**Background**
An integrator builds packing lines to order for single customers in food and household goods. At the end of such a line, loose cartons and open trays are formed into a layer on a table, and people still lift them onto pallets. The integrator wants a palletizing robot arm with its layer gripper, delivered as one unit to be anchored to the hall floor. It expects about 60 units a year. This is a mid-priced product: cost counts, but a stopped line costs the customer more.

**Goals**
- Rated load 240 kg at the tool flange, gripper included; reach 3,195 mm.
- Carry a whole layer of 1,200 x 1,000 mm, up to 200 mm high and 80 kg. The table pushes it out level. Trays have no lids, and cartons aren't tied together.
- Let no carton drop more than 50 mm when the layer is set down.
- Serve pallets (deck at 144 mm) centred up to 2,500 mm from the arm's upright axis, and build stacks 2,000 mm high.
- Work at every bearing round that axis.
- Set down a layer every 12 s, in two shifts.

**Constraints**
- Floor area 2,500 x 1,500 mm, with everything fixed to the unit; mass up to 2,500 kg.
- A separate controller feeds each arm motor at 400 V with up to 24 A steadily and 64 A for seconds. It has a two-channel stop circuit. The hall gives 230 V and air at 6 bar.
- If power fails, arm and layer stay where they are.
- Indoors, 5 to 40 °C, with cardboard dust, behind a fence; ISO 10218.
- The maker has welding, sheet-metal, turning, milling and assembly shops, and buys from foundries, forges, moulders, extruders, grinders, coaters, and drive and pneumatics suppliers.

# The design

**What the arm must lift, and where**

1. **Load cases.** The worst case is 240 kg at full reach. For sizing I estimate 190 kg for the link arm, 160 kg for the forearm, 85 kg for the wrist and 150 kg for the gripper. That leaves 240 − 150 = 90 kg for a layer.

2. **An arm with five driven axes.** A gantry would need posts around the pallets, outside the floor area allowed. A layer always stays level, so a sixth axis has no work. Parallelogram rods could keep the flange level, but they add two rods and their joints beside the arm. I drive the tilt axis A5 instead, with the same small motor as the flange's turn, A6. Reach is 350 + 1,350 cos 5° + 1,220 + 280 = 3,195 mm.

3. **A pedestal 1,280 mm high.** The gripper hangs 790 mm below the flange. With the arm's base on the floor, its underside would rise to only 1,340 mm at a radius of 2,500, too low for the top layer at 1,800. On the pedestal it rises to 2,620. At 1,600 mm of pedestal the arm couldn't quite reach down to the lowest layer; at 1,280 it can set that layer out to 2,797 mm.

**Drives and balance**

4. **Two motor sizes, five cycloidal reducers.** The large motor gives 36 N m at 24 A and 96 N m at 64 A, the controller's limits. Each reducer's main bearings also carry the joint; their tilting load is to be confirmed with the supplier.

   - A1, ratio 175: no weight to hold. About 4,000 kg m² at full reach and 12,000 N m peak give 3 rad/s², so 105°/s takes 0.6 s.
   - A2, ratio 209: 9.81 × (240 × 2.85 + 85 × 2.7 + 160 × 1.65 + 190 × 0.6) = 12,700 N m. The drive holds 6,400, so it needs help.
   - A3, ratio 177: 9.81 × (240 × 1.5 + 85 × 1.35 + 160 × 0.3) = 5,100 N m against 5,000 rated. With the empty gripper it is 3,800, so the holding moment averages about 4,500; the cycle's mean with acceleration is still to be worked out.
   - A5, ratio 111: 9.81 × (240 × 0.28 + 85 × 0.15) = 785 N m against 1,030.
   - A6, ratio 88: only inertia, against 2,400 N m peak.

5. **A gas-loaded cylinder balances A2.** A second motor would add a drive that the controller must feed. The cylinder has a 60 bore and a 32 rod. At 185 bar it pulls 2,023 mm² × 18.5 MPa = 37 kN on a lever of 218 mm, or 8,100 N m with the arm laid forward. That leaves A2 4,600 N m there, and about 5,200 at most with the arm steeper. Its line passes through the shoulder when the arm is upright, so it helps on both sides. Because it only pulls, the rod can't buckle.

6. **A trailing stop for the full circle.** With a fixed dog, cam and buffer would meet at 170°. This dog slides 16° each way in a slot, so A1 turns ±185°. It is of soft steel: it bends in a full-speed overrun and is then renewed. At full reach such an overrun brings 0.5 × 4,000 × 1.83² = 6.7 kJ, but the dog is sized for 3 kJ, so dog, cam, lid and bolts must be made to take the full figure before the first robot is sold.

**Structure**

7. **Iron below, aluminium above.** Base, column and link arm are of ductile iron, with walls of 15 to 22 mm. At its waist, 800 mm from the shoulder, the link arm measures 158 x 255 mm; as a plain box it sees about 10 MPa from 8,000 N m, so stiffness sizes it. Forearm and wrist are of A356 aluminium, since each kilogram at the wrist costs A2 26 N m. At 60 a year I sand-cast all five with cores. The shapes have draft, and pads where a cutter must reach.

8. **A welded tube frame.** A solid concrete plinth under the same top would weigh 1.04 × 1.11 × 1.24 × 2,400 = 3,400 kg. The frame is of 140 x 6 square tube in S235, with a 38 mm top plate that is faced and drilled after welding. A peak of 28 kN m at the base pulls at most 17 kN on one of eight M24 bolts. The pull on the 16 floor anchors has yet to be worked out for the hall's concrete.

**A floor under loose cartons**

9. **A roller blind.** Suction needs lids, and clamping alone needs firm cartons. A floor needs neither. Two half floors would travel less, but one would be stored at the end where the layer enters. One blind of 25 rollers therefore runs up the front and over the top, with 1,219 mm of travel.

10. **Rollers of 35 mm.** Cartons step down by a roller's diameter plus clearance, here 35 + 5 mm. The side plates reach lower, but stand outside the 1,000 mm stack. The tubes and 24 of the 25 axles are of aluminium. The blind weighs about 25 kg, so hung wholly on its chains it would ask 250 N, and sliding under an 80 kg layer about 0.25 × 105 × 9.81 = 260 N; the drive gives 460.

11. **A steel lead axle.** The chains pull 39 mm outside its links. At 230 N a side, steel bows 5 mm. Aluminium would bow 16 mm, and the roller leaves only 9.6 mm. At the drive's peak of 1,300 N steel too would bow 15 mm, so the drive must be limited to 800 N.

12. **Gate, stop and bars.** Fingers and back stop leave 1,225 mm for a 1,200 layer. The centring bars close from 1,044 to 994 mm, with a lead-in at the gate's end. Without their 40 mm spacers they suit layers 1,100 wide.

**Cables that turn with the axes**

13. The harness rises through A1's hollow reducer. It hangs free for 1.05 m, so 185° makes 176° of twist a metre. The tool cable and air hose coil like a clock spring in a drum on the flange, for ±350° at A6. A clamp on the column holds the conduit outside the balance lug's sweep.

**Making**

- Castings: sand-cast, milled on a gantry, drilled in jigs.
- Pedestal: sawn tube, laser-cut gussets and feet, flame-cut top plate.
- The counterbalance's pins, rod, piston and gland, and the tool flange: turned; these pins and the rod also ground.
- Side plates: 12 mm aluminium, laser-cut and drilled. Beams: sawn T-slot profile.
- Chain guides: polyethylene, milled where curved and sawn where straight.
- Sheet covers and brackets: laser-cut, folded where needed.
- Bought: motors, reducers, accumulators, bearings, seals, chains, gearmotor, pneumatics, connectors.

**Assembly and service**

1. Weld, face, drill and paint the pedestal; anchor it.
2. Join base, A1 reducer and column on the bench; set them on two pins and bolt down.
3. Hang the link arm, then forearm and wrist. Fit motors, boxes and harness.
4. Fit the counterbalance; its lug pin is chilled.
5. Screw adapter, drum and gripper frame to the flange.
6. Run the blind in from the front, close the groove with the outer guides, and screw the chains to the lead axle's carriers.

Grease nipples and mastering gauges are reached from outside. A sliding shoe at each chain has 16 mm of travel left for wear.

**Check against the brief**

- 240 kg: to be tested; A3 is almost 3% over its steady rating with the forearm level, so the supplier must approve that load or a larger reducer must go in.
- Reach: met, 3,195 mm.
- Layer: met for size, with 247 mm of height under the beams. Mass isn't shown yet: 80 kg allows a gripper of 160 kg, and its 150 kg is an estimate, so the first one must be weighed, and lightened if it is over.
- Drop: 40 mm with 5 mm of clearance, but to be tested at the back stop, where the open floor's lead roller still reaches 2.5 mm under the layer's edge. The drawings must set the back stop 5 mm further in, which clears the roller and leaves 1,220 mm for the layer.
- Pallet distance: met, 2,797 mm at the lowest layer. Stack: met, the underside rises to 2,620 mm.
- Full circle: met, ±185°.
- 12 s: to be tested. Floor, gate and bars take about 4.7 s. Two shifts make 4,800 layers a day; the life of reducers, chains and moving cables must be calculated for that.
- Floor area: met, about 2,190 x 1,290 mm. Mass: met, estimated at 2,033 kg.
- Motor current: met, 24 and 64 A.
- Hall supplies: met, the wall cabinet takes 230 V and the cylinders 6 bar. Stop circuit: both channels trip the cabinet's safety relay.
- Power failure: every arm motor and the blind have brakes; holding is to be tested. The gate's valve must be piped to keep it shut without current.
- Dust and 5 to 40 °C: to be tested.
- ISO 10218: to be assessed in the finished cell.
- Cost: not costed; suppliers' prices for 60 a year are needed before release.

Trade-off I accept: layers 800 mm wide aren't centred.

Not acceptable: the A2 buffers cushion only a slow overrun, so limits and brakes must end fast moves, and either can fail. Before release A2 and A3 need end stops that halt the fully loaded arm from full speed, about 0.5 × 3,070 × 1.87² = 5.4 kJ at A2, without shortening the reach. The model doesn't yet have these end stops, the stronger dog, cam, lid and bolts at A1, or the back stop set 5 mm further in.

design.py (build123d, millimetres) builds the pieces and their assembly, and ends with product, the parts list, where each made piece names the folder of its shop programs. Its other words: bodies: what moves as one, the first standing still; joins: how the copies of a body hold; joints: a tree, each at 0 in the pose drawn; stops: copies that meet at the end of a range; loops: pins that close a linkage; couples: gears, screws, belts and cables; followers: pushed along until they touch; springs: their two ends; cables: drawn only; order: each copy with the way it comes from, and how far; show: about six seconds of the product at work; stands: false if it is held, hung or bolted down; mounted: what a wall, door or bench holds; pushed: stays until it is moved on; yearly: how many are made in a year; spec: the ratings, loads, sizes and flows of such a product; drives: what moves each axis; tools: tool points with their payload. Part 1 of 6:

FILE: design.py
"""Five-axis palletizing robot, 240 kg at 3195 mm, on its pedestal, with a roller-blind layer gripper."""

import math
from bisect import bisect
from functools import cache
from itertools import accumulate
from typing import NamedTuple

from build123d import *


class Holes(NamedTuple):
    """Like holes in one face, whose normal points out of the metal. kind: "clear", "blind", "reamed", "tap" or "tap through"."""
    face: Plane
    spots: list
    d: float
    depth: float
    kind: str = "clear"
    sink: tuple = (0, 0)  # counterbore: diameter, depth
    drilled: float = 0  # the drill's depth, if it isn't the usual one
    fine: float = 0  # the thread's pitch, if it isn't the coarse one

    @property
    def pitch(self):
        return self.fine or PITCH.get(self.d, 0)


class Reducer(NamedTuple):
    """A two-stage cycloidal reducer; z runs from the carrier's mounting face into the unit."""
    name: str
    carrier_r: float
    spigot_r: float
    flange: tuple  # radius, from, to
    bore_r: float
    gap: float  # carrier face to case
    seal_w: float
    race: tuple  # main bearing: outer radius, section
    disc_t: float
    pins: tuple  # circle radius, diameter
    throw: float
    crank: tuple  # circle radius, journal radius
    gears: tuple  # module, sun teeth, planet teeth, width
    carrier_bolts: tuple  # circle radius, count, thread
    case_bolts: tuple
    spur: tuple = ()  # hollow units: module, pinion teeth, wheel teeth, width


class Motor(NamedTuple):
    """A servo motor; z runs from the flange face into the motor."""
    name: str
    kg: float
    side: float
    length: float
    flange_t: float
    pilot_d: float
    circle_d: float
    thread: int
    shaft_l: float
    spline: tuple  # ISO 14, six keys: minor, major, key width, length
    journal_d: float
    bearing: tuple  # outside, width
    rotor_d: float
    hub_d: float
    end_thread: int  # DIN 332 centre hole
    plug: tuple  # for power and brake


def ring_of(radius, count, first=0.0):
    return [(radius * math.cos(a), radius * math.sin(a)) for a in (math.radians(first + 360 * k / count) for k in range(count))]


def grid_of(xs, ys):
    return [(x, y) for x in xs for y in ys]


def around(centre, spots):
    return [(centre[0] + x, centre[1] + y) for x, y in spots]


def both(v):
    return (-v, v)


def polar(radius, angle, about=(0, 0)):
    return (about[0] + radius * math.cos(math.radians(angle)), about[1] + radius * math.sin(math.radians(angle)))


def facing(way, x=0.0, y=0.0, z=0.0):
    """The plane through a point that looks that way. Right is -y, the side of the link arm."""
    normal, across = {"up": ((0, 0, 1), (1, 0, 0)), "down": ((0, 0, -1), (1, 0, 0)), "right": ((0, -1, 0), (1, 0, 0)), "left": ((0, 1, 0), (1, 0, 0)),
                      "front": ((1, 0, 0), (0, 1, 0)), "rear": ((-1, 0, 0), (0, -1, 0))}[way]
    return Plane((x, y, z), across, normal)


# ---------------------------------------------------------------- axes and pose
PEDESTAL_H = 1280
SHOULDER_X, SHOULDER_Z = 350, 675
LINK_L, FORE_L = 1350, 1220
WRIST_X, FLANGE_DROP = 280, 250
A1, A2, A3, A6 = -134, -76, 90.5, -44  # A2 is -90 with the link arm upright, A3 is 0 with the forearm in line
A1_RANGE, A2_RANGE, A3_RANGE, A6_RANGE = (-185, 185), (-140, -5), (0, 155), (-350, 350)
DROP_RANGE = (-32, 150)  # slopes of the forearm over which A5 keeps the flange level
CASE_SENSE = {"A1": 1, "A2": -1, "A3": 1, "A5": 1, "A6": -1}  # the case's turn on its carrier for one degree of the axis
MASTERING = {"A1": -20, "A2": -120, "A3": 120, "A5": 0, "A6": 0}  # where the pin of each gauge cartridge drops into its notch
CARTRIDGE_BEARING = {"A1": 0, "A2": -95, "A3": -60, "A5": -70, "A6": 135}  # in degrees about their axis
NOTCH_AT = {"A1": (213, 35), "A2": (174, 38), "A3": (150, -22), "A5": (119, 35), "A6": (96, -4)}  # radius, and height over the carrier's face
CARTRIDGE, CARTRIDGE_GAP, NOTCH_D = (8, 1, 20, 36), 4, 6  # thread, pitch, length of the thread, reach

# ---------------------------------------------------------------- shop sizes
PITCH = {3: 0.5, 4: 0.7, 5: 0.8, 6: 1, 8: 1.25, 10: 1.5, 12: 1.75, 16: 2, 20: 2.5, 24: 3}
CLEAR = {3: 3.4, 4: 4.5, 5: 5.5, 6: 6.6, 8: 9, 10: 11, 12: 13.5, 16: 17.5, 20: 22, 24: 26}
PORT_PITCH = 1.5  # oil ports, DIN 3852
M23, M40 = (23, 1, 14, 44), (40, 1.5, 23, 64)  # circular connectors: thread, pitch, radius of the coupling nut, length
DRILL_POINT = 118
DRAFT = 2
LEAD_IN, EDGE_BREAK = 1, 0.4
PILOT_PLAY = 0.05  # on the radius, off the spigot
PILOT_DEPTH = 6

# ---------------------------------------------------------------- motors and reducers, catalogue sizes, insides
LARGE = Motor("AC servo motor 400 V 6 kW at 3000 rpm, 4000 rpm at most; 36 Nm 24 A at standstill, 96 Nm 64 A peak; with 24 V brake, resolver and thermistor",
              26, 180, 290, 18, 114.3, 200, 12, 55, (23, 28, 6, 32), 35, (72, 17), 114, 42, 8, M40)
SMALL = Motor("AC servo motor 400 V 2.5 kW at 3000 rpm, 4000 rpm at most; 11 Nm 7 A at standstill, 33 Nm 21 A peak; with 24 V brake, resolver and thermistor",
              11, 130, 225, 13, 110, 145, 8, 40, (16, 20, 4, 22), 25, (52, 15), 80, 32, 6, M23)
COIL_HEAD = (10, 3)  # tooth coils: their height over the laminations, and the air beyond it
MOTOR_SPIGOT, CORD = 8, 3  # length of the pilot, and the cord of every O-ring
SPLINE_RELIEF = (1, 7)  # the groove that the broach runs out into: so much over the major diameter, width
CORD_WIDTH, CORD_DEPTH = 3.9, 2.5  # its groove squeezes it by a sixth
FACE_CORDS = {"Large": 62.5, "Small": 41}  # radius of the O-ring in a carrier's face, inside its screws
FACE_CORD = {"A1": "Large", "A2": "Large", "A3": "Small", "A5": "Small", "A6": "Small"}
RING_PINS = 40
REDUCERS = {
    "A1": Reducer("hollow cycloidal reducer 4900 Nm with centre gear; its case to the robot maker's drawing, forged of 42CrMo4 in one with the stop cam", 185, 215, (245, 45, 140), 58, 30, 12, (200, 26), 26, (188, 12), 3, (125, 20), (2.5, 56, 44, 20), (155, 18, 16), (229, 20, 16), (2.5, 20, 108, 25)),
    "A2": Reducer("cycloidal reducer 7000 Nm", 150, 176, (198, 75, 105), 26, 14, 12, (162, 26), 26, (150, 10), 2.5, (84, 22), (1.5, 18, 94, 20), (130, 18, 16), (187, 24, 12)),
    "A3": Reducer("cycloidal reducer 5000 Nm", 122, 142, (163, 30, 58), 22, 10, 10, (132, 20), 22, (122, 8), 2, (69, 18), (1.5, 17, 75, 18), (102, 24, 12), (153, 30, 10)),
    "A5": Reducer("cycloidal reducer 1600 Nm", 85, 101, (119, 25, 45), 17, 8, 8, (93, 14), 15, (86, 6), 1.4, (48, 12), (1.5, 17, 47, 12), (70, 12, 10), (110, 16, 8)),
    "A6": Reducer("hollow cycloidal reducer 980 Nm with centre gear", 88, 104, (122, 7, 47), 36, 7, 8, (96, 14), 12, (89, 6), 1.4, (60, 9), (1.5, 56, 24, 12), (73, 12, 8), (113, 16, 8), (1.5, 24, 116, 15)),
}
REDUCER_GRAMS = {"reducer case": (44000, 21900, 12200, 4900, 6500), "ring pins": (1900, 1300, 710, 270, 220), "output seal": (200, 150, 100, 50, 50),
                 "main bearing outer ring": (1800, 1450, 710, 240, 250), "main bearing inner ring": (2700, 2200, 1050, 360, 370), "carrier": (42000, 26500, 13900, 5200, 4600),
                 "hold flange": (16000, 11600, 6200, 2280, 2140), "crank": (1450, 1750, 1000, 330, 180), "planet gear": (1280, 2200, 1250, 320, 68),
                 "cycloidal disc": (14000, 9900, 5380, 1700, 1330), "centre gear": (11000, 0, 0, 0, 2650)}  # from A1 to A6
MOTORS = {"A1": LARGE, "A2": LARGE, "A3": LARGE, "A5": SMALL, "A6": SMALL}
CARRIER_FACE = {"A1": 205, "A2": -110, "A3": -150, "A5": -10, "A6": -232}  # z for A1 and A6, y for the others
MOTOR_FACE = {"A1": 470, "A2": -70, "A3": 70, "A5": 80, "A6": -68}
MOTOR_BEARING = {"A1": 180, "A6": 100}  # where the offset motors stand, in degrees about their axis
RING_NOTCH = (30, 50)  # width and height of the screw pockets in the A1 ring
DRAIN_BEARING = {"A1": 90, "A2": 180, "A3": -97, "A6": 90}  # the oil drains, each at the bottom of its room

# ---------------------------------------------------------------- base
BASE_HALF, BASE_CORNER, BASE_FLANGE_T = 415, 215, 24
BASE_LOW = [(400, 125, 30), (315, 160, 40)]  # an eighth of the star-shaped body at the flange: x, y, corner radius
BASE_HIGH = [(330, 85, 30), (235, 105, 40)]
BASE_BODY_H, BASE_WALL, DECK_R, DECK_UNDER = 192, 15, 205, 170
FORK_SLOT = (200, 80, 125)  # width, height, centre height
BASE_BOLTS, BASE_WASHER = grid_of(both(335), both(240)) + grid_of(both(240), both(335)), (44, 25, 4)
BASE_PINS, LOCATING_PIN = [(290, 290), (-290, -290)], (20, 40, 26)  # diameter, length, depth in the pedestal
TOWER = (-418, -215, 140, 325)  # rear, front, half width, top
TOWER_RELIEF = (312, 228)  # radius and floor of the way for the stop cam
TOWER_WINDOW = (190, 230, 165)  # width, height, centre height
TOWER_DEPTH = 78
HARNESS_WAY = (140, [(-400, 57), (-255, 57), (-255, 166), (-298, 166, 20), (-345, 222), (-400, 222)])  # from the tower to the room under the deck: width, corners
SIDE_COVER = (-356, 200, 92, 220, 4)  # on the tower's right flank, with the tool socket: x, z, width, height, sheet
BASE_EARTH, TOWER_EARTH, PEDESTAL_EARTH = grid_of((-392, -366), [-186]), grid_of(both(66), [90]), (-494, -186)  # earth points, left bare of paint

# ---------------------------------------------------------------- rotating column: x, y0, y1, z0, z1, fullness
COLUMN_ROWS = [(-522, -150, 75, 552, 680, 4), (-350, -150, 140, 462, 672, 5), (-230, -146, 170, 412, 672, 6), (-100, -138, 192, 388, 682, 6), (0, -126, 204, 378, 710, 6),
               (100, -112, 210, 374, 788, 6), (210, -106, 214, 386, 866, 6), (577, -106, 214, 432, 900, 6)]
COLUMN_ENDS = dict(start=(62, "barrel"), end=(227, "barrel"))
COLUMN_WALLS = (16, 22)  # flanks; roof and floor at the parting
STAVES = (0, 12, 33, 57, 78)  # slopes of the core in each quarter
FOOT = [(0, 345), (245, 345), (245, 402, 30), (200, 440, 40), (0, 452)]
FOOT_ROOM = (192, 412)  # radius and roof of the A1 oil room
FOOT_RELIEF = (92, 5)  # cored round the thrust face: inner radius, depth
A1_MOTOR_WELL = (-146, 262, 216)  # centre x, length, width
TAIL_WINDOW = [(-385, 596, 18), (-90, 612, 10), (-165, 500, 20), (-300, 500, 40)]
MOTOR_MOUTH = [(SHOULDER_X, SHOULDER_Z, 168), (262, 632, 108)]  # the two circles of the oval in the left cheek
PIVOT = (-460, 618)
PIVOT_BOSS = (52, -274)  # radius, face
PIVOT_ROOM = (30, 62)  # cored from inside: radius, and the floor that stays
BOX_SEAT = (-362, 468, 30)  # x, z and slope of the pad under the tail
BOX_PAD = (140, 236)
BOX = (150, 120, 76, 5)  # length, width, height, wall
BOX_Y, BOX_PORT, GROMMET_WALL = 62, 50, 2.5  # the cable port
LID_CORD = (3, 2)  # square foam cord, and the depth of its rebate
RING_PAD = (-60, -252, 373, 110, 32)  # x, face, z, width, height
A2_STOP_R, A2_STOP_Y = 232, -175
A2_RIB = [(-199, [(1, -23, 10), (1, 23, 10), (44, 18, 20), (92, -38, 5), (84, -46, 4)]), (0, [(-6, -30, 17), (-6, 30, 17), (52, 26, 27), (140, -76, 6), (118, -90, 6)])]  # y, corners
TAIL_HOLES = (-380, -150, 618, 18)  # three in a row, for added equipment: x, face, z, spacing
TAIL_PAD = (-462, 80, 692, (-40, 110))  # seat for added equipment on the tail: x, length, top, from and to toward the right
FLANK_HOLE = (-60, -136, 575)
RATING_PLATE = (38, 211, 624, 94, 66, 1)  # x, face and z of its pad; width, height, thickness
HARNESS_SEAT = (-57, 46, 458)  # two bosses behind the A1 cable tube: x, half their spacing, top
A2_CAMS, A2_CAM = (-166, 112), (7, 254)  # their bearings on the link arm; half angle, tip radius

# ---------------------------------------------------------------- link arm: x along it, z toward its back
LINK_ROWS = [(-30, -388, -219, -197, 197, (5, 7)), (200, -386, -208, -176, 180, (5, 7)), (400, -372, -198, -148, 150, (4.5, 6)), (600, -355, -188, -133, 136, (4.5, 6)),
             (800, -335, -177, -125, 130, (4.5, 6)), (1000, -314, -166, -128, 132, (4.5, 6)), (1200, -293, -157, -145, 145, (6, 6)), (1505, -280, -153, -155, 155, (8, 7))]
LINK_ENDS = dict(end=(155, "barrel"))
LINK_PARTING, LINK_WALL = -240, 16
LINK_ROOM = (92, 1195)
HUB = [(0, 215), (202, 215), (203, 240), (202, 264, 8), (182, 288, 8), (173, 289), (171, 295, 3), (0, 299)]  # radius, depth to the right
ARCH = [(-20, -215), (45, -110), (68, 0), (54, 105), (40, 215)]
EYE = (-15, 222)
EYE_FACES = (-392, -338)  # the lug keeps its full thickness from the pin's seat to its root
EYE_LUG = [(-58, -395, EYE_FACES[1], -58, 58, 6), (110, -392, EYE_FACES[1], -68, 66, 5), (230, -376, -318, -70, 70, 4), (330, -372, -300, -40, 40, 3)]
EYE_LUG_SLANT, EYE_LUG_PARTING = 27, -364
EYE_RIB_AT, EYE_RIB = (60, 162), (32, 16, 75)  # the round rib that blends the lug's inner side into the arch: radius, fillet, height
EYE_COVER = (21, 55, 34)  # offset along the lug, half length, half width
LIFT_EYE = (185, 216, 32, 28, 30)  # x, z, radius, hole, thickness
ELBOW_RECESS = [(LINK_L, 0, 120), (1232, 0, 58)]
ELBOW_FLOOR = -184
LINK_EARTH = (1218, 36)  # earth point on that floor
LINK_MOUTH = (-335, 56, 120)  # the harness's way in under the arch: y, height, width
MOUTH_COVER = (42, 160, 68, 5, 70)  # x of its seat; width, height, sheet; half the screws' spacing
LINK_VENT = (890, 48)
GROOVE = (370, 950, 46, 11)  # from, to, cutter radius, depth
LINK_PADS, LINK_PAD = [(205, -394), (1110, -316)], (44, 110, 8)  # hose clamp seats: x, face; width, length, corner
LINK_STUDS = [(450, -372), (580, -361)]  # bosses for added equipment, in pairs
LINK_STUD_Z = 72
A3_STOP_R, A3_STOP_Y, A3_PEG_R = 202, -120, 22
A3_RIB = [(-142, [(0, -24, 8), (0, 24, 8), (34, 20, 14), (52, -20, 6), (46, -32, 5)]), (-92, [(0, -28, 8), (0, 26, 8), (54, 14, 24), (104, -66, 6), (92, -74, 5)]),
          (-84, [(0, -58, 8), (0, 26, 8), (54, 14, 24), (116, -96, 6), (96, -112, 5)]), (-10, [(0, -58, 8), (0, -30, 8), (40, -42, 24), (100, -100, 6), (90, -112, 5)])]  # y, corners

# ---------------------------------------------------------------- forearm
FORE_ROWS = [(-172, -86, 100, -172, 172, 6), (260, -108, 88, -134, 142, 4), (500, -128, 54, -111, 124, 3.6), (780, -146, 8, -98, 114, 3.6), (1010, -158, -32, -103, 118, 4), (1346, -164, -60, -126, 126, 6)]
FORE_ENDS = dict(start=(172, "barrel"), end=(126, "barrel"))
FORE_WALL, FORE_CROWN = 14, 5
FORE_ROOM = (92, 1150)
ELBOW_ROOM = (131, 32, 21)  # the A3 oil room: radius, left wall, and its bulge to the rear
TIP_ROOM = (92, 89)  # the A5 oil room: radius and depth
A3_MOTOR_WELL = (42, 288, 204)
FORE_VENT = (162, 20)
FORE_FLUTE = ((236, 85), (660, 29), 44)  # along the left flank: x and y of its floor at both ends, radius
TIP_PORT = (1155, 15, 52, -118)  # x, z, radius, floor
FORE_TOP_PAD = (236, -14, 153)  # seat of the conduit clamp
TIP_PLUGS = [polar(78, -96, (FORE_L, 0)), polar(78, 32, (FORE_L, 0))]
FORE_PADS = [(545, -140), (1000, -166)]
FORE_STUDS, SLEEVE_CLIP = [(555, 76, -130), (1015, 72, -160)], (28, 24, 20)  # seats of the wrist sleeve's clips; a clip's bore, height to its centre, width
FORE_EARTH = (254, -118, 0)  # the boss for the earth leads
A3_LUG = [(0, -10, 5), (0, 100, 20), (-34, 150), (-40, 82), (-20, 82), (-20, -10, 5)]  # it reaches over the reducer to the link arm: outward and leftward from its cartridge

# ---------------------------------------------------------------- wrist
CHEEK = [(0, -16), (104, -16), (112, 0), (108, 40, 30), (94, 62, 10), (94, 80), (0, 80)]  # radius, y
NECK_ROWS = [(10, -12, 62, -122, 40, 4), (90, -16, 66, -158, -10, 4), (150, -42, 74, -176, -66, 4), (230, -78, 90, -178, -100, 4)]
POT = [(0, -185), (131, -185), (131, -95, 8), (0, -91)]
POT_ROOM = (96, -126)
WRIST_WALL, NECK_VENT = 12, (128, -104, 17)
SCREW_POCKET = (24, 44, 60)  # round each three of the A5 carrier's screws: width, angle, depth
A6_BOSS = (136, 22, -160)  # side, corner radius, underside
WRIST_PAD = (235, -135, -140, 36, 70)  # x, face, z, width, height
WRIST_BORE = 60
POT_BOSS, POT_HOLE_Z = (-75, -165, 11, 5), -128  # bearing, z, radius, height; the tapped hole above it
FLANGE_CIRCLE = 125
BUFFER = (40, 26, 10, 14)  # diameter, height, stud, stud length
BALANCE_Y = -315  # the counterbalance's plane
PIN_D, PIN_SEAT_D, PIN_DEPTH, PIN_SCREW = 40, 60, 50, 11
PIN_COLLAR, PIN_TIGHT = (64, 4), 0.06  # the lug pin's collar: diameter, length; its interference, which keeps the seat shut up to 44 kN
TUBES = {"A1": (55, 50, 65, 12), "A6": (34, WRIST_BORE / 2, 42.5, 8)}  # cable tubes: outer and inner radius, the lip seal's radius and width
TUBE_COLLAR = (12, 5)
TUBE_BUSH = (10, 20, 5)  # in both mouths of the A1 tube: wall, length inside, height of its rim
CLAMP_SCREW = 38

# ---------------------------------------------------------------- counterbalance: x from the rear pivot toward the rod eye
# Filled to 120 bar with the link arm upright; 185 bar, 37 kN and 8100 N m with it laid forward.
EYE_BEARING, EYE_SPHERE_D = (PIN_D, 80, 28), 72  # sealed spherical roller bearing BS2-2208-2RS
EYE_TIGHT = 0.02  # of the outer rings in their M7 seats
EYE_W, REAR_EYE_R, REAR_EYE_FLAT, ROD_EYE_R, ROD_EYE_SHANK = 40, 58, 50, 50, (82, 44)
ROD_EYE_CHAMFER = 2  # keeps it clear of the link arm's hub
CYLINDER = (60, 76, 72, 385)  # bore, outside, from, to
MANIFOLD = (365, 435, 84, 256)  # from, to, width, height
GALLERY_X, ACCUMULATOR_Z, GAUGE_Z, FILL_Z = 402, 106, 72, -52
ACCUMULATOR, ACCUMULATOR_SEAM = (124, 168, 18), (90, 6, 1)  # diameter, length, thread; the weld round it: place, width, height
GLAND = (28, 12, 84, 35.5)  # spigot length, flange thickness, flange diameter, screw circle radius
ROD_D, ROD_L, ROD_THREAD, PISTON_L = 32, 372, (20, 2.5, 26), 44
ROD_FLATS = (27, 14)  # for a spanner, behind the eye: across, length
GUIDE_BAND, GUIDE_GAP = (1.5, 9.7), 0.25  # thickness and groove width; what it leaves between the metal faces
PISTON_BANDS, PISTON_SEAL = (-41, -13), (25, -26.5, 9)  # where their grooves begin; an ISO 5597 groove: radius of its floor, from, width
ROD_BAND, ROD_SEAL, WIPER = -25, (20, -10, 6.3), (20, 10, 5)  # in the gland: ISO 5597 and ISO 6195 grooves
NIPPLE_BEARING = (45, -135)  # on top of the rear eye and of the rod eye
PIVOT_COVER = (90, 8)
BELLOWS, GLAND_NECK_R = (36, 19.5, 10, 8), 22  # crest and root radius, folds, length of the cuffs; it stretches to 350

# ---------------------------------------------------------------- tool flange and adapter
FLANGE_R, FLANGE_BORE, FLANGE_DOWEL = 96, (80, 6), (10, *polar(50, 15))
ADAPTER = (85, 70)  # radius, height
ADAPTER_PIN = (FLANGE_DOWEL[0], 20, 12)  # its dowels: diameter, length, depth in the adapter
SWORD_PLAY = 0.05  # off the head of a sword pin
DISH = (280, 15)  # radius and thickness of the round plate
DRUM = (1.5, 120)  # sheet and height
DISH_PORT, DISH_PORT_D = (0, -245), 50
DISH_POCKETS, DISH_POCKET = [(105, 240), (-210, -105)], (260, 11, 20)  # in its underside, to keep the gripper at 150 kg: from and to; width, depth, corner radius
COIL = (122, 24, 149, 3)  # of the tool cable and air hose in the drum: first radius, pitch, first bearing, turns
BEAM_DOWEL = (10, 40, 12)  # locates the top profiles on the round plate: diameter, length, depth in the plate

# ---------------------------------------------------------------- gripper: x along the side plates, z up, 0 at the flange
PLATE_Y, PLATE_T = 615, 12
CORNER, CORNER_R = (625, -665), 90  # the chains' pitch line
SHAFT = (560, -295)
CHAIN_PITCH, CHAIN_LINKS, SPROCKET_TEETH, CHAIN_Y, CHAIN_H, CHAIN_ROLLER = 25.4, 140, 12, (594, 611.5), 12, 7.9  # ASME B29.27 C2040 with hollow pins
CHAIN_BORE = 4
TAKE_UP, TAKE_UP_T, TAKE_UP_SPOTS = 16, 20, [(-615, -727), (-674, -648)]  # the rear shoe: travel left for wear, thickness, screws
TAKE_UP_CAM, TAKE_UP_PIVOT = (20, 10, 10), (-565, -716)  # the eccentric behind it: radius, throw, thickness
SPROCKET_R, SPROCKET_HUB_R = CHAIN_PITCH / 2 / math.sin(math.pi / SPROCKET_TEETH), 25
RIM = 35  # pitch line to the plate's edge
BEAM_X, BEAM_Z, EAR_W, SADDLE_Z = 180, -125, 90, -165
REAR_BEAM, MID_BEAM, STOP_BEAM = (-312, -450), (312, -435), (630, -650)  # with the gate bar they keep the rails from spreading more than 4 under the centring bars' push
WINDOWS = [[(-272, -697, 30), (272, -697, 30), (272, -298, 30), (-272, -298, 30)],
           [(357, -697, 30), (578, -697, 10), (578, -592, 10), (628, -592, 10), (566, -356, 10), (505, -350, 40), (495, -298, 10), (357, -298, 30)],
           [(-357, -697, 30), (-357, -348, 30), (-520, -348, 20), (-545, -400, 20), (-560, -500, 30), (-610, -520, 20), (-660, -697, 40)]]
BRIDGED_WINDOWS = [[(-272, -697, 30), (272, -697, 30), (272, -298, 30), (-62, -298, 20), (-62, -456, 12), (-272, -456, 30)], [(-272, -372, 16), (-140, -372, 16), (-140, -298, 16), (-272, -298, 16)]]
GUIDE_T, GROOVE_HALF, RAIL_W, TOP_RAIL_L = 40, 7, 28, 960
INNER_W, INNER_T, INNER_SCREW = 42, 18, 30  # the inner guide stands on spacers, clear of the sprocket
SLEEVE_NUT = (10, 15, 1.5, 18)  # through each guide, so that the screws clamp metal: diameter, head diameter, head height, depth of its M6
GUIDE_SPACER = (16, SLEEVE_NUT[0], GUIDE_T - INNER_T)
WIDE_WASHERS = {6: (18, 6.4, 1.6), 8: (24, 8.4, 2)}  # ISO 7093
ROLLERS, ROLLER_PITCH, ROLLER = 25, 2 * CHAIN_PITCH, (35, 1.5, 1114)  # diameter, wall, length
AXLE_D, AXLE_BAR, AXLE_L = 12, 12.7, 1187.6  # at its ends, and the half-inch bar between their shoulders
CHAIN_CARRIER = (4.5, 8)  # screwed to the chain through two of its hollow pins: radius of its ends, thickness
CHAIN_PIN, CHAIN_SCREW = (8, 40), (25, 7.6, 2.2)  # pressed into carrier and leading axle: diameter, length; ISO 7380 M4: length, head, its height
LINK_PLATE = (20, 3, 562)  # width, thickness, y of the inner row
LINK_BUSH, LINK_PLAY = (14, 12.1, 1, 3), 0.3  # in each link's free end: outside, bore, its flange between the rows, whole length; end play a side
BLIND_TRAVEL = (ROLLERS - 1) * ROLLER_PITCH
BLIND_STOP = (66, 36, 12.5, 32, 5)  # behind and before its face; half its nose, underside; thickness
SHAFT_D, SHAFT_L, SHAFT_BEARING, KEY = 25, 1284, (25, 52, 15), (8, 7, 28, 4)  # key: width, height, length, depth in the shaft
KEY_Y = (-590, 515, 590)
CAP = (45, 20, 30, 4, 37)  # radius, height, spigot radius and length, screw circle radius
GEARBOX = (470, 560, (120, -45), 75)  # from y, to y, the motor's axis from the shaft, the torque posts' x from the shaft
GATE, GATE_TUBE, GATE_PIN_D, GATE_SWING = (-600, -462), (30, 2, 1200), 20, 90
GATE_BEARING = (71, 55, 8, 12, 21)  # two-bolt flange unit: holes' spacing, width, thickness at the ears and at the middle, height of its collar
GATE_FINGER, GATE_FINGER_Y = (20, 2, 255), (-480, -160, 160, 480)  # square tube on the bar's outer face: side, wall, length; 1225 are left for a layer of 1200
LEVER = (89, 140, 15, -648)  # length, angle when shut, thickness, inner face
GATE_BORE, GATE_STROKE, GATE_CYLINDER_Y = 40, 125, -671  # both ends of the stroke are cushioned, and are the gate's stops
GATE_BODY, GATE_ROD = (25, 105, 54, 34, 38), (16, 30, 50)  # ISO 15552: FL, L8, E, length of an end cover, TG; the rod, WH, and CE of the ISO 8139 eye
GATE_POST, GATE_POST_SIZE, GATE_POST_SPOTS = (-100, -412), (52, 56), grid_of(both(14), both(17))  # the block under the cylinder's bracket
GATE_BRACKET = (12, 13)  # thickness, radius round the pivot
STOP_FINGER, STOP_FINGER_Y = (35, 5, -50, 118), [140 * k - 490 for k in range(8)]  # width, sheet, lower and upper end from the profile's middle
STOP_CRANK = (45, 60, 40, 7)  # each is cranked over the profile, so that its tip meets the cartons with the profile's inner face: from, angle, offset, radius
PUSHER_X, PUSHER_Z, PUSHER_STROKE, SIDE_BAR = (-430, 205), -708, 25, (1070, 30, 8, 530)  # bar: straight length, height, thickness, y of its back
BAR_FLARE = (56, 15, 36)  # the lead-in at the gate's end: length, angle, bend radius
FORMAT_SPACER = (12, 7, 40)  # between rod and bar: the bars close from 1044 to 994 on a layer of 1000, and without it from 1124 to 1074 on one of 1100
BAR_GUIDE_X, GUIDE_ROD, GUIDE_BUSH = both(314), (12, 100), (22, 38, 6, 34)  # rod: diameter, length; bush: outside, length, its flange's thickness, screws' spacing
VALVES, HUB_BOX, IO_BOX = (-100, -200), (140, -205), (0, -235)

# ---------------------------------------------------------------- pedestal: z from the robot's mounting face
TABLE, TUBE, TUBE_WALL, TUBE_CORNER = (1790, 1130), 140, 6, 12
TOP_PLATE, LEG_CAP_T, FOOT_PLATE = (1040, 1110, 38), 8, (300, 20, 115)  # the top plate is faced after welding
TOP_PLATE_EDGE = 1.5  # the chamfer that cleans up its flame-cut edges
GUSSET, FOOT_RIB = (200, 200, 12), (70, 160, 12)
LOW_BEAM_Z, BEARER_X = -1170, 440
CABINET, CABINET_Z, CABINET_RAIL = (620, 650, 300), -420, (50, 10, 250)  # width, height, depth; rail: width, thickness, y
CABINET_HINGE = (225, 50, 36, 5)  # from the middle, height, width, thickness
GLANDS, GLAND_Y, GLAND_PLATE = {32: (22, 60), 25: (14, -60), 20: (10, -145)}, 130, (360, 64, 10)  # in the cabinet's back, by thread: cable, x; their plate

# ---------------------------------------------------------------- electrics and hose runs
HOOD = (250, 286, 55, 4, 4)  # connector box: width, height, depth, sheet, bend radius
HOOD_SEAL = (10, 3, 2)  # foam strip under its rim: width, thickness, and what the spacers leave of it
# The controller's limits end every move. An overrun of A1 at full speed and load, 3 kJ, bends the soft dog by 23 at 130 kN, a third of what lid and bolts bear;
# the dog is then renewed, as are the buffers of A2 and A3 after a crash.
STOP_LID = (-410, -226, 124, 15, 250)  # rear, front, half width, thickness, radius of its edge toward the A1 ring
DOG, DOG_GROOVE = (284, 16, 28, 36), 20  # A1 trailing dog: radius, degrees each way, neck, body; depth of its foot's groove
DOG_BUFFER = (52, 60, 248)  # the sleeve on it that the cam strikes: diameter, length, z of its lower end
A1_CAM = (302, 44, 54, 73)  # tip radius, width, height, z of its middle
BOARD, BOARD_HOLES, BOARD_POST = (124, 92, 1.6), grid_of(both(56), both(21)), 15
BOARD_WINDOW, LEAD_LOOP = (40, 34, 6), 19  # the leads rise through the board and bend over, down into their sockets
BOARD_PLUGS = dict(zip(("A1", "A2", "A6", "A3", "A5", "data"), grid_of(both(50), (-10, 0, 10))))
B24, B16 = 130, 103  # heavy-duty connectors of size 24B and 16B: the fixing holes' spacing, by 32
CONDUIT_D, HOSE_D, SIGNAL_D = 50, 24, 6
POWER_D, WRIST_POWER_D, EARTH_D = 16, 10, 7  # 4 x 6 and 4 x 1.5 mm2, screened, each with a brake pair; 10 mm2
# the leads that pass through A1: diameter, and place in the bundle
BUNDLE = {"A2": (POWER_D, (0, 0)), **{name: (d, polar(19, bearing)) for name, d, bearing in (
    ("earth", EARTH_D, 5), ("tool", 14, 45), ("air", 12, 95), ("data", SIGNAL_D, 135), ("A1", POWER_D, 180), ("A3", POWER_D, 240), ("A5", WRIST_POWER_D, 290), ("A6", WRIST_POWER_D, 330))}}
HARNESS_CLAMP, HARNESS_X, HARNESS_Z = (60, 70), -246, 492  # bore, height; where they stand under the deck and in the column
HARNESS_BRACKET = (112, 5, -66, 52)  # width, sheet, x of its foot's end, height
EARTH_LUG, TOOTHED_WASHER = (16, 8.4, 1.5, 24), (15, 8.4, 0.8)  # outside, hole, thickness, and the lug's length to the end of its barrel
TIE, TIE_SPOTS = (5, 1.2), [(-215, -422, 450, 1, -0.5, 0.1), (45, -449, 456, 1, -0.05, -0.15)]  # cable ties: width, thickness; the conduit's place and heading in each
HOSE_CLAMP = (30, 92, 39, 14)  # width, length, height, half the hoses' spacing
BRACKET = (100, 6, 160, 120)  # width, sheet, reach, height


# ================================================================ shared features
def outline(points):
    """The face within corners (x, y) or (x, y, radius)."""
    corners, path = [Vector(p[0], p[1]) for p in points], []
    for k, p in enumerate(points):
        here = corners[k]
        back, on = (corners[k - 1] - here).normalized(), (corners[(k + 1) % len(points)] - here).normalized()
        if len(p) > 2 and p[2]:
            half = math.acos(back.dot(on)) / 2
            path.append((here + back * (p[2] / math.tan(half)), here + (back + on).normalized() * (p[2] / math.sin(half) - p[2]), here + on * (p[2] / math.tan(half))))
        else:
            path.append((here,))
    edges = []
    for before, turn in zip([path[-1], *path], path):
        if (before[-1] - turn[0]).length > 1e-6:
            edges.append(Edge.make_line(before[-1], turn[0]))
        if len(turn) > 1:
            edges.append(Edge.make_three_point_arc(*turn))
    face = Face(Wire(edges))
    return face if face.normal_at().Z > 0 else -face


def oblong(width, height, radius=0, at=(0, 0)):
    return [(at[0] + x * width / 2, at[1] + y * height / 2, radius) for x, y in ((-1, -1), (1, -1), (1, 1), (-1, 1))]


def oval(large, small, grow=0.0):
    """The face round two circles (x, y, radius)."""
    (*a, ra), (*b, rb) = large, small
    along, spread = math.degrees(math.atan2(b[1] - a[1], b[0] - a[0])), math.degrees(math.acos((ra - rb) / math.dist(a, b)))
    p = [polar(rb + grow, along + t, b) for t in (-spread, 0, spread)] + [polar(ra + grow, along + t, a) for t in (spread, 180, -spread)]
    return Face(Wire([Edge.make_three_point_arc(*p[:3]), Edge.make_line(p[2], p[3]), Edge.make_three_point_arc(*p[3:]), Edge.make_line(p[5], p[0])]))


def turned(profile, on=Plane.XY):
    """Corners (radius, height) revolved about a plane's normal."""
    return Solid.revolve(on * (Plane.XZ * outline(profile)), 360, Axis(on.origin, on.z_dir))


def rod(radius, z0, z1, on=Plane.XY, bore=0):
    return turned([(bore, z0), (radius, z0), (radius, z1), (bore, z1)], on)


def slab(shape, z0, z1, on=Plane.XY):
    """Corners, or a face, extruded between two heights over a plane."""
    return Solid.extrude(on.offset(z0) * (shape if isinstance(shape, Face) else outline(shape)), on.z_dir * (z1 - z0))


def boss(radius, height, on, edge=0, draft=DRAFT):
    """A drafted round boss whose top lies in a plane."""
    return turned([(0, -height), (radius + height * math.tan(math.radians(draft)), -height), (radius, 0, edge), (0, 0)], on)


def pad(width, length, radius, height, on, draft=DRAFT):
    """A drafted oblong pad whose top lies in a plane."""
    grow = height * math.tan(math.radians(draft))
    return Solid.make_loft([(on.offset(-height) * outline(oblong(width + 2 * grow, length + 2 * grow, radius + grow))).outer_wire(), (on * outline(oblong(width, length, radius))).outer_wire()], True)


def seat(steps, on, lead=LEAD_IN):
    """The room of a stepped bore, (radius, depth) from the mouth inward, with its lead-in."""
    profile, top = [(0, 0), (steps[0][0] + lead, 0)], -lead
    for radius, depth in steps:
        profile, top = profile + [(radius, top), (radius, -depth)], -depth
    return turned([*dict.fromkeys(profile), (0, top)], on)


def drill_depth(holes):
    """How far the drill's full diameter goes."""
    return holes.drilled or holes.depth + {"tap": 2.5 * holes.pitch, "reamed": 1}.get(holes.kind, 0)


def drill(*groups):
    """Cuts groups of holes in the part that is being built."""
    for g in groups:
        core = {"tap": g.d - g.pitch, "reamed": g.d - 0.3}.get(g.kind, g.d) / 2
        mouth = [(0, 6), (g.sink[0] / 2, 6), (g.sink[0] / 2, -g.sink[1]), (g.d / 2, -g.sink[1])] if g.sink[0] else [(0, 1), (g.d / 2, 1)]
        point = core / math.tan(math.radians(DRILL_POINT / 2)) * (g.kind in ("tap", "blind", "reamed"))
        tool = turned(list(dict.fromkeys([*mouth, (g.d / 2, -g.depth), (core, -g.depth), (core, -drill_depth(g)), (0, -drill_depth(g) - point)])))
        with Locations(g.face), Locations(*g.spots):
            add(tool, mode=Mode.SUBTRACT)


def cut(*solids):
    for solid in solids:
        add(solid, mode=Mode.SUBTRACT)


def section(x, y0, y1, z0, z1, n, mid, slope):
    """A casting's outline across X. n: 2 an ellipse, 6 nearly square, (above, below) mid. Both halves lean in from mid by the draft."""
    y, half, edges = (y0 + y1) / 2, (y1 - y0) / 2, []
    for high, power in zip((z1 - mid, z0 - mid), n):
        lean = min(slope * abs(high), 0.6 * half)
        turns = [k * math.pi / 400 for k in range(401)]
        rise = [abs(math.sin(t)) ** (2 / power) if 0 < k < 400 else 0 for k, t in enumerate(turns)]
        fine = [(x, y + (half - lean * r) * math.copysign(abs(math.cos(t)) ** (2 / power), math.cos(t)), mid + high * r) for t, r in zip(turns, rise)]
        run = [0, *accumulate(math.dist(a, b) for a, b in zip(fine, fine[1:]))]
        spots = [(bisect(run, s := run[-1] * k / 16) - 1, s) for k in range(1, 16)]
        points = [Vector(fine[0]), *(Vector(fine[i]) + (Vector(fine[i + 1]) - Vector(fine[i])) * ((s - run[i]) / (run[i + 1] - run[i])) for i, s in spots), Vector(fine[-1])]
        ways = [Vector(0, -lean, way * high).normalized() * (run[-1] / 16) for way in (1, -1)]
        edges.append(Edge.make_spline(points, ways, parameters=list(range(17)), scale=False))
    return Wire(edges)


def barrel_end(row, depth, pull):
    """Rows that close an end as a barrel about the joint's axis."""
    x, y0, y1, z0, z1, above, below, mid = row
    y, rows = (y0 + y1) / 2, []
    for f in (0.12, 0.2, 0.3, 0.4, 0.5, 0.6, 0.7, 0.8, 0.87, 0.93, 0.97, 0.99, 1):
        narrow = 1 - (1 - f) ** 4 * 0.8
        fy, fz = (f, narrow) if pull == "y" else (narrow, f)
        rows.append((x + depth * (1 - math.sqrt(1 - f * f)), y + (y0 - y) * fy, y + (y1 - y) * fy, mid + (z0 - mid) * fz, mid + (z1 - mid) * fz, above, below, mid))
    return rows


def even(rows, count=40):
    """Rows at even steps, on curves through the given ones that never overshoot them."""
    steps = [math.hypot(b[0] - a[0], 2 * max(abs(v - u) for u, v in zip(a[1:5], b[1:5]))) for a, b in zip(rows, rows[1:])]
    rates = [[(v - u) / h for u, v in zip(a, b)] for a, b, h in zip(rows, rows[1:], steps)]
    slopes = [rates[0], *([2 * p * q / (p + q) if p * q > 0 else 0 for p, q in zip(a, b)] for a, b in zip(rates, rates[1:])), rates[-1]]
    out = []
    for i in range(count):
        s, k = i * sum(steps) / (count - 1), 0
        while k < len(steps) - 1 and s > steps[k]:
            s, k = s - steps[k], k + 1
        t, h = s / steps[k], steps[k]
        out.append([(1 + 2 * t) * (1 - t) ** 2 * a + t * (1 - t) ** 2 * h * p + t * t * (3 - 2 * t) * b + t * t * (t - 1) * h * q for a, b, p, q in zip(rows[k], rows[k + 1], slopes[k], slopes[k + 1])])
    return out


def sculpted(rows, pull, parting=0, wall=0, start=None, end=None, draft=DRAFT):
    """A smooth body along X through rows (x, y0, y1, z0, z1, fullness), drafted along "y" or "z" from its parting. With wall: the room inside it."""
    rows = [(x, *((z0, z1, -y1, -y0) if pull == "y" else (y0, y1, z0, z1)), *(n if isinstance(n, tuple) else (n, n)), -parting if pull == "y" else parting) for x, y0, y1, z0, z1, n in rows]
    rows = [(r[0], r[1] + wall, r[2] - wall, r[3] + wall, r[4] - wall, *r[5:]) for r in rows]
    if wall:
        rows = [(*r[:7], (r[3] + r[4]) / 2) for r in rows]
    if start:
        rows = barrel_end((rows[0][0] + wall, *rows[0][1:]), start[0] - wall, pull) + rows[1:]
    if end:
        rows = rows[:-1] + barrel_end((rows[-1][0] - wall, *rows[-1][1:]), wall - end[0], pull)[::-1]
    rows = even(rows)
    near = [(rows[max(k - 1, 0)], rows[min(k + 1, len(rows) - 1)]) for k in range(len(rows))]
    steep = [min(math.hypot(1, max(abs(b[1] - a[1]), abs(b[2] - a[2])) / (b[0] - a[0])), 4) for a, b in near]
    plane = Plane.XZ if pull == "y" else Plane.XY
    return Solid.make_loft([plane * section(*r[:5], r[5:7], r[7], math.tan(math.radians(draft)) * s) for r, s in zip(rows, steep)])


def cored(rows, wall, roof, start, end):
    """The room inside a sculpted body with barrel ends, as a core box built up from staves gives it."""
    rows = [(x, y0 + wall, y1 - wall, z0 + roof, z1 - roof, n, n, (z0 + z1) / 2) for x, y0, y1, z0, z1, n in rows]
    rows = barrel_end((rows[0][0] + wall, *rows[0][1:]), start[0] - wall, "z") + rows[1:-1] + barrel_end((rows[-1][0] - wall, *rows[-1][1:]), wall - end[0], "z")[::-1]
    normals, rings = [polar(1, 90 * k + a) for k in range(4) for a in STAVES], []
    for x, y0, y1, z0, z1, n, *_ in even(rows, 22):
        power = n / (n - 1)
        staves = [(u, v, (abs(u * (y1 - y0) / 2) ** power + abs(v * (z1 - z0) / 2) ** power) ** (1 / power)) for u, v in normals]
        corners = [((h * t - g * v) / (u * t - s * v), (u * g - s * h) / (u * t - s * v)) for (u, v, h), (s, t, g) in zip(staves, staves[1:] + staves[:1])]
        rings.append([(x, (y0 + y1) / 2 + y, (z0 + z1) / 2 + z) for y, z in corners])
    sides = [[a[k - 1], a[k], b[k], b[k - 1]] for a, b in zip(rings, rings[1:]) for k in range(len(normals))]
    return Solid(Shell([Face(Wire.make_polygon(points)) for points in (rings[0][::-1], *sides, rings[-1])]))


def between(x0, x1):
    """All that lies between two stations along a link."""
    return slab(oblong(1200, 1200), x0, x1, facing("front"))


# ================================================================ the faces on which the drives meet the castings
def stack(gear):
    """Heights in a reducer: first main bearing, discs, second main bearing, end of the case, planets, end of the planets."""
    return list(accumulate([gear.gap + gear.seal_w + 2, gear.race[1], 2 * gear.disc_t, gear.race[1], 3, gear.gears[3]]))


def motor_offset(axis):
    module, pinion, wheel, _ = REDUCERS[axis].spur
    return polar(module * (pinion + wheel) / 2, MOTOR_BEARING[axis])


def case_spots(gear):
    return ring_of(*gear.case_bolts[:2], 180 / gear.case_bolts[1])


def carrier_spots(axis):
    radius, count, _ = REDUCERS[axis].carrier_bolts
    if axis == "A5":  # in threes, between the motor's screws
        return [spot for first in (-22, 0, 22) for spot in ring_of(radius, count // 3, first)]
    return ring_of(radius, count, 180 / count)


def motor_spots(motor):
    return ring_of(motor.circle_d / 2, 4, 45)


def case_taps(axis, face, depth):
    return Holes(face, case_spots(REDUCERS[axis]), REDUCERS[axis].case_bolts[2], depth, "tap")


def case_steps(axis, *further):
    gear = REDUCERS[axis]
    return [(gear.spigot_r, stack(gear)[3] - gear.flange[2] + 2), *further]


def carrier_holes(axis, face, depth, sink=(0, 0)):
    return Holes(face, carrier_spots(axis), CLEAR[REDUCERS[axis].carrier_bolts[2]], depth, sink=sink)


def motor_taps(axis):
    return Holes(MOTOR_SEAT[axis], motor_spots(MOTORS[axis]), MOTORS[axis].thread, 2 * MOTORS[axis].thread + 2, "tap")


def radial(about, radius, bearing, height):
    """The face that looks outward from a plane's normal."""
    return Plane(about.location * Rot(0, 0, bearing) * facing("front", radius, 0, height).location)


def stop_face(radius, angle, y, way, about=(0, 0)):
    """The seat of a buffer whose top lies at an angle about a level axis; way 1 looks anticlockwise, seen from the right."""
    (x, z), (u, v) = polar(radius, angle, about), polar(1, angle + 90 * way)
    return Plane((x, y, z), (0, 1, 0), (u, 0, v)).offset(-BUFFER[1])


def stop_rib(stop, way, levels):
    """The rib behind a buffer, through outlines whose corners lie so far behind its seat and outward from it."""
    back, out = -stop.z_dir, stop.y_dir * -way
    return Solid.make_loft([(Plane((stop.origin.X, y, stop.origin.Z), back, back.cross(out)) * outline(corners)).outer_wire() for y, corners in levels], True)


MOTOR_SEAT = {"A1": facing("up", *motor_offset("A1"), MOTOR_FACE["A1"]), "A2": facing("left", SHOULDER_X, MOTOR_FACE["A2"], SHOULDER_Z), "A3": facing("left", y=MOTOR_FACE["A3"]),
              "A5": facing("left", y=MOTOR_FACE["A5"]), "A6": facing("up", WRIST_X + motor_offset("A6")[0], motor_offset("A6")[1], MOTOR_FACE["A6"])}
CARRIER_SEAT = {"A1": facing("up", z=CARRIER_FACE["A1"]), "A2": facing("right", SHOULDER_X, CARRIER_FACE["A2"], SHOULDER_Z), "A3": facing("left", LINK_L, CARRIER_FACE["A3"]),
                "A5": facing("right", y=CARRIER_FACE["A5"]), "A6": facing("up", z=CARRIER_FACE["A6"] + FLANGE_DROP)}
CASE_SEAT = {"A1": facing("down", z=CARRIER_FACE["A1"] + REDUCERS["A1"].flange[2]), "A2": facing("left", y=CARRIER_FACE["A2"] - REDUCERS["A2"].flange[2]),
             "A3": facing("right", y=CARRIER_FACE["A3"] + REDUCERS["A3"].flange[2]), "A5": facing("left", FORE_L, CARRIER_FACE["A5"] - REDUCERS["A5"].flange[2]),
             "A6": facing("down", WRIST_X, 0, CARRIER_FACE["A6"] + REDUCERS["A6"].flange[2])}
STOP_MARGIN = 1.5  # degrees from the end of a range to its buffer
A2_WAYS, A3_WAYS = (-1, 1), (1, -1)
A2_STOPS = [stop_face(A2_STOP_R, cam - end - way * (A2_CAM[0] + STOP_MARGIN), A2_STOP_Y, way, (SHOULDER_X, SHOULDER_Z)) for cam, end, way in zip(A2_CAMS, A2_RANGE, A2_WAYS)]
A3_STOPS = [stop_face(A3_STOP_R, 180 + end - way * (math.degrees(A3_PEG_R / A3_STOP_R) + STOP_MARGIN), A3_STOP_Y, way) for end, way in zip(A3_RANGE, A3_WAYS)]
BOX_FACE = Plane((BOX_SEAT[0], 0, BOX_SEAT[1]), (math.cos(math.radians(BOX_SEAT[2])), 0, -math.sin(math.radians(BOX_SEAT[2]))), (-math.sin(math.radians(BOX_SEAT[2])), 0, -math.cos(math.radians(BOX_SEAT[2]))))
EYE_AT = Pos(EYE[0], 0, EYE[1]) * Rot(0, EYE_LUG_SLANT, 0)
EYE_COVER_FACE = Plane(EYE_AT * facing("right", y=EYE_FACES[0]).location)
MOUTH_FACE = Plane((MOUTH_COVER[0], LINK_MOUTH[0], 0), (0, 0, 1), polar(1, 180 + DRAFT))
EARTH_FACE = facing("right", *FORE_EARTH)
# the cartridges of A3 and A6 turn with the reducer's case, the others with its carrier
CARTRIDGE_HUB = {**CARRIER_SEAT, "A3": facing("left", y=CARRIER_FACE["A3"]), "A6": Plane.XY}


def cartridge_tap(axis):
    (radius, height), (size, pitch, length, reach) = NOTCH_AT[axis], CARTRIDGE
    return Holes(radial(CARTRIDGE_HUB[axis], radius + CARTRIDGE_GAP + reach, CARTRIDGE_BEARING[axis], height), [(0, 0)], size, length + 2, "tap through", fine=pitch)


def cartridge_lug(axis, height, over=10):
    """The lug that holds a gauge cartridge; its top lies so far over the thread, along the axis."""
    face = cartridge_tap(axis).face
    return pad(CARTRIDGE[2], 26, 5, height, Plane(face.from_local_coords((0, over, -CARTRIDGE[2] / 2 - 0.5)), face.z_dir, face.y_dir * over))

def mastering_notch(axis):
    turn = CASE_SENSE[axis] * MASTERING[axis] * (1 if axis in ("A3", "A6") else -1)
    about = CARRIER_SEAT[axis] if axis in ("A3", "A6") else Plane.XY
    return Holes(radial(about, NOTCH_AT[axis][0], CARTRIDGE_BEARING[axis] + turn, NOTCH_AT[axis][1]), [(0, 0)], NOTCH_D, 1, "blind")


def oil_drain(axis, about, radius, height, drilled):
    return Holes(radial(about, radius, DRAIN_BEARING[axis], height), [(0, 0)], 12, 13, "tap", drilled=drilled, fine=PORT_PITCH)


def carrier_pilot(axis):
    return seat([(REDUCERS[axis].carrier_r, PILOT_DEPTH)], CARRIER_SEAT[axis].offset(PILOT_DEPTH))


def motor_pilot(axis, depth):
    return seat([(MOTORS[axis].pilot_d / 2, depth)], MOTOR_SEAT[axis])


# ================================================================ the five castings: outer bodies
def star(eighth, z, inset=0):
    """The base's outline at one height: four lobes with a bay between each two."""
    (x0, y0, r0), (x1, y1, r1) = eighth
    half = [(x0 - inset, y0 - 0.7 * inset, r0 - inset), (x1 - 0.5 * inset, y1 - inset, r1)]
    quarter = half + [(y, x, r) for x, y, r in half[::-1]]
    return Plane.XY.offset(z) * outline([(c * x - s * y, s * x + c * y, r) for c, s in ((1, 0), (0, 1), (-1, 0), (0, -1)) for x, y, r in quarter])


def footprint(half=BASE_HALF):
    return [(c * x - s * y, s * x + c * y, 60) for c, s in ((1, 0), (0, 1), (-1, 0), (0, -1)) for x, y in ((half, BASE_CORNER), (BASE_CORNER, half))]


@cache
def base_skin():
    rear, front, half, top = TOWER
    with BuildPart() as part:
        loft([star(BASE_LOW, BASE_FLANGE_T - 4), star(BASE_HIGH, BASE_BODY_H)], ruled=True)
        fillet(part.edges().group_by(Axis.Z)[-1], 16)
        add(pad(front - rear, 2 * half - 20, 14, top - 10, facing("up", (front + rear) / 2, 0, top)))
        cut(turned([(0, TOWER_RELIEF[1]), (TOWER_RELIEF[0], TOWER_RELIEF[1], 8), (TOWER_RELIEF[0] + 4, top + 10), (0, top + 10)]), rod(REDUCERS["A1"].spigot_r + 12, BASE_BODY_H + 4, top))
        extrude(outline(footprint()), BASE_FLANGE_T, taper=DRAFT)
        add(boss(DECK_R, 30, CARRIER_SEAT["A1"].offset(PILOT_DEPTH), draft=20))
        add(cartridge_lug("A1", 60, 7.5))
    return part.part


@cache
def column_skin():
    x, length, top, ends = TAIL_PAD
    with BuildPart() as part:
        add(sculpted(COLUMN_ROWS, "y", **COLUMN_ENDS))
        add(turned(FOOT))
        add(boss(REDUCERS["A2"].carrier_r + 22, 60, CARRIER_SEAT["A2"].offset(PILOT_DEPTH), draft=15))
        add(boss(PIVOT_BOSS[0], 200, facing("right", PIVOT[0], PIVOT_BOSS[1], PIVOT[1]), draft=1.5))
        add(pad(*RING_PAD[3:], 8, 60, facing("right", *RING_PAD[:3])))
        add(pad(*BOX_PAD, 12, 40, BOX_FACE))
        add([stop_rib(stop, way, A2_RIB) for stop, way in zip(A2_STOPS, A2_WAYS)])
        add(cartridge_lug("A2", 90))
        add(pad(RATING_PLATE[3] + 6, RATING_PLATE[4] + 6, 6, 14, facing("left", *RATING_PLATE[:3]), 20))
        for end in ends:
            extrude(facing("right", x, 0, top - 25) * outline(oblong(length, 50, 5)), end, taper=DRAFT)
    return part.part


def groove(grow=0):
    """The flute in the link arm's outer face."""
    x0, x1, radius, depth = GROOVE
    (xa, ya), (xb, yb) = LINK_ROWS[2][:2], LINK_ROWS[5][:2]
    a, b = (Vector(x, ya + (yb - ya) * (x - xa) / (xb - xa) - radius + depth, 0) for x in (x0, x1))
    length, r = (b - a).length, radius + grow
    return turned([(0, -120 - grow), (r, 40, 150), (r, length - 40, 150), (0, length + 120 + grow)], Plane(a, (0, 0, 1), b - a))


def arch(shift=0):
    """What lies below the arch over the shoulder's hub."""
    line = [Vector(x + shift, z) for x, z in ARCH]
    corners = [line[-1], Vector(-300, 330), Vector(-300, -330), line[0]]
    rim = Wire([Edge.make_spline(line), *(Edge.make_line(a, b) for a, b in zip(corners, corners[1:]))])
    return Solid.extrude(facing("right", -14, -190) * Face(rim), Vector(16, -230, 0))


def eye_rib():
    """The rib at the root of the counterbalance's lug; its fillet runs out just under the lug's crowned face."""
    (x, z), (radius, blend, height) = EYE_RIB_AT, EYE_RIB
    top = radius - height * math.tan(math.radians(DRAFT))
    return turned([(0, -blend), (radius + blend, -blend), (radius + blend, 0), (radius, 0, blend), (top, height, top - 2), (0, height)], facing("left", x, EYE_FACES[1] - 1, z))


@cache
def link_skin():
    x, z, radius, _, thick = LIFT_EYE
    half, tip = A2_CAM
    with BuildPart() as part:
        add(sculpted(LINK_ROWS, "y", LINK_PARTING, **LINK_ENDS))
        cut(arch(), groove())
        add(turned(HUB, facing("right")))
        add(pad(24, MOUTH_COVER[1] + 6, 3, 84, facing("right", *MOUTH_FACE.from_local_coords((0, -37, 0)) + Vector(12, 0, 0))))
        add(sculpted(EYE_LUG, "y", EYE_LUG_PARTING, start=(-EYE_LUG[0][0], "barrel")).moved(EYE_AT))
        add(eye_rib())
        add(boss(REDUCERS["A3"].carrier_r + 18, 40, CARRIER_SEAT["A3"].offset(PILOT_DEPTH), draft=10))
        add(boss(A3_PEG_R, 70, facing("left", LINK_L - A3_STOP_R, A3_STOP_Y + 8), 5))
        with BuildSketch(facing("right", y=LINK_PARTING)):  # lifting eyes on the back and on the head
            add(outline([(x - 75, z - 55), (x + radius, z - 55), (x + radius, z + radius, radius - 2), (x - radius + 8, z + radius, radius - 2)]))
            add(outline([(LINK_L + 140, -42), (LINK_L + 205, 0, 18), (LINK_L + 140, 42)]))
        extrude(amount=thick / 2, both=True, taper=DRAFT)
        with BuildSketch(facing("right", y=LINK_PARTING)):  # the cams that meet the A2 buffers
            add([outline([polar(190, bearing - half), (*polar(tip, bearing - half), 8), (*polar(tip, bearing + half), 8), polar(190, bearing + half)]) for bearing in A2_CAMS])
        extrude(amount=20, both=True, taper=DRAFT)
        with BuildSketch(facing("right", y=LINK_PARTING)):
            add([outline([(*polar(r, bearing + way * (half - 0.1)), 8) for r, way in ((209, -1), (tip - 1, -1), (tip - 1, 1), (209, 1))]) for bearing in A2_CAMS])
        extrude(amount=LINK_PARTING - A2_STOP_Y - 14, taper=DRAFT)
        for at, face in LINK_PADS:
            add(pad(*LINK_PAD, 26, facing("right", at, face), 10))
        for at, face in LINK_STUDS:
            add([boss(13, 26, facing("right", at, face, side), 3, 8) for side in both(LINK_STUD_Z)])
    return part.part


def flute(grow=0):
    """The flute in the forearm's left flank, which runs out toward the wrist."""
    *ends, radius = FORE_FLUTE
    a, b = (Vector(x, y + radius, 0) for x, y in ends)
    length, r = (b - a).length, radius + grow
    return turned([(0, -r), (r, -r, r - 4), (r, length + r, r - 4), (0, length + r)], Plane(a, (0, 0, 1), b - a))


@cache
def fore_skin():
    lug = cartridge_tap("A3").face
    with BuildPart() as part:
        add(sculpted(FORE_ROWS, "z", draft=FORE_CROWN, **FORE_ENDS))
        cut(flute())
        add(boss(REDUCERS["A3"].flange[0] + 2, 60, CASE_SEAT["A3"]))
        add(boss(REDUCERS["A5"].flange[0] + 2, 40, CASE_SEAT["A5"]))
        add([stop_rib(stop, way, A3_RIB) for stop, way in zip(A3_STOPS, A3_WAYS)])
        add(slab(A3_LUG, -13, 13, Plane(lug.origin, lug.z_dir, -lug.x_dir)))
        add(boss(11, 16, EARTH_FACE, draft=8))
        add(pad(96, 40, 8, 24, facing("up", *FORE_TOP_PAD), 8))
        for at, face in FORE_PADS:
            add(pad(40, 96, 8, 24, facing("right", at, face), 10))
        for at, z, face in FORE_STUDS:
            add(pad(40, 28, 8, 26, facing("right", at, face, z), 8))
    return part.part


@cache
def wrist_skin():
    (side, corner, under), lug = A6_BOSS, cartridge_tap("A5").face
    with BuildPart() as part:
        add(turned(CHEEK, facing("left")))
        add(sculpted(NECK_ROWS, "y"))
        add(turned(POT, facing("up", WRIST_X)))
        add(slab(oblong(side, side, corner), under - MOTOR_FACE["A6"], 0, MOTOR_SEAT["A6"]))
        add(pad(*WRIST_PAD[3:], 8, 70, facing("right", *WRIST_PAD[:3])))
        add([cartridge_lug("A5", 55), pad(52, 27.7, 6, 30, Plane(lug.from_local_coords((0, -75, -25.6)), lug.z_dir, -lug.y_dir))])
        add(boss(POT_BOSS[2], 10, radial(facing("up", WRIST_X), POT[1][0] + POT_BOSS[3], *POT_BOSS[:2]), 3, 15))
    return part.part


# ================================================================ the five castings: cored rooms and machined features
def oil_port(face, spots, drilled):
    return Holes(face, spots, 12, 22, "tap", (24, 8), drilled, PORT_PITCH)


def buffer_tap(stop):
    return Holes(stop, [(0, 0)], BUFFER[2], BUFFER[3] + 3, "tap")


def earth_taps(face, spots):
    return Holes(face, spots, 8, 16, "tap")


def motor_pad(axis, height):
    return pad(MOTORS[axis].side + 2, MOTORS[axis].side + 2, 34, height, MOTOR_SEAT[axis])


def tube_steps(axis, depth):
    """The bore that holds a cable tube by its collar."""
    return [(TUBES[axis][0] + TUBE_COLLAR[0] + 0.5, TUBE_COLLAR[1]), (TUBES[axis][0], depth)]


def seal_steps(axis, depth):
    """The seat of the lip seal that runs on a cable tube."""
    return [TUBES[axis][2:], (TUBES[axis][0] + 2, depth)]


TOWER_FACE, TOWER_TOP = facing("rear", -BASE_HALF, 0, TOWER_WINDOW[2]), facing("up", z=TOWER[3])
TOWER_FLANK = Plane((SIDE_COVER[0], 10 - TOWER[2] - (TOWER[3] - SIDE_COVER[1]) * math.tan(math.radians(DRAFT)), SIDE_COVER[1]), (1, 0, 0), (0, *polar(1, 180 - DRAFT)))
DECK_CLAMP = facing("down", HARNESS_X, 0, DECK_UNDER)
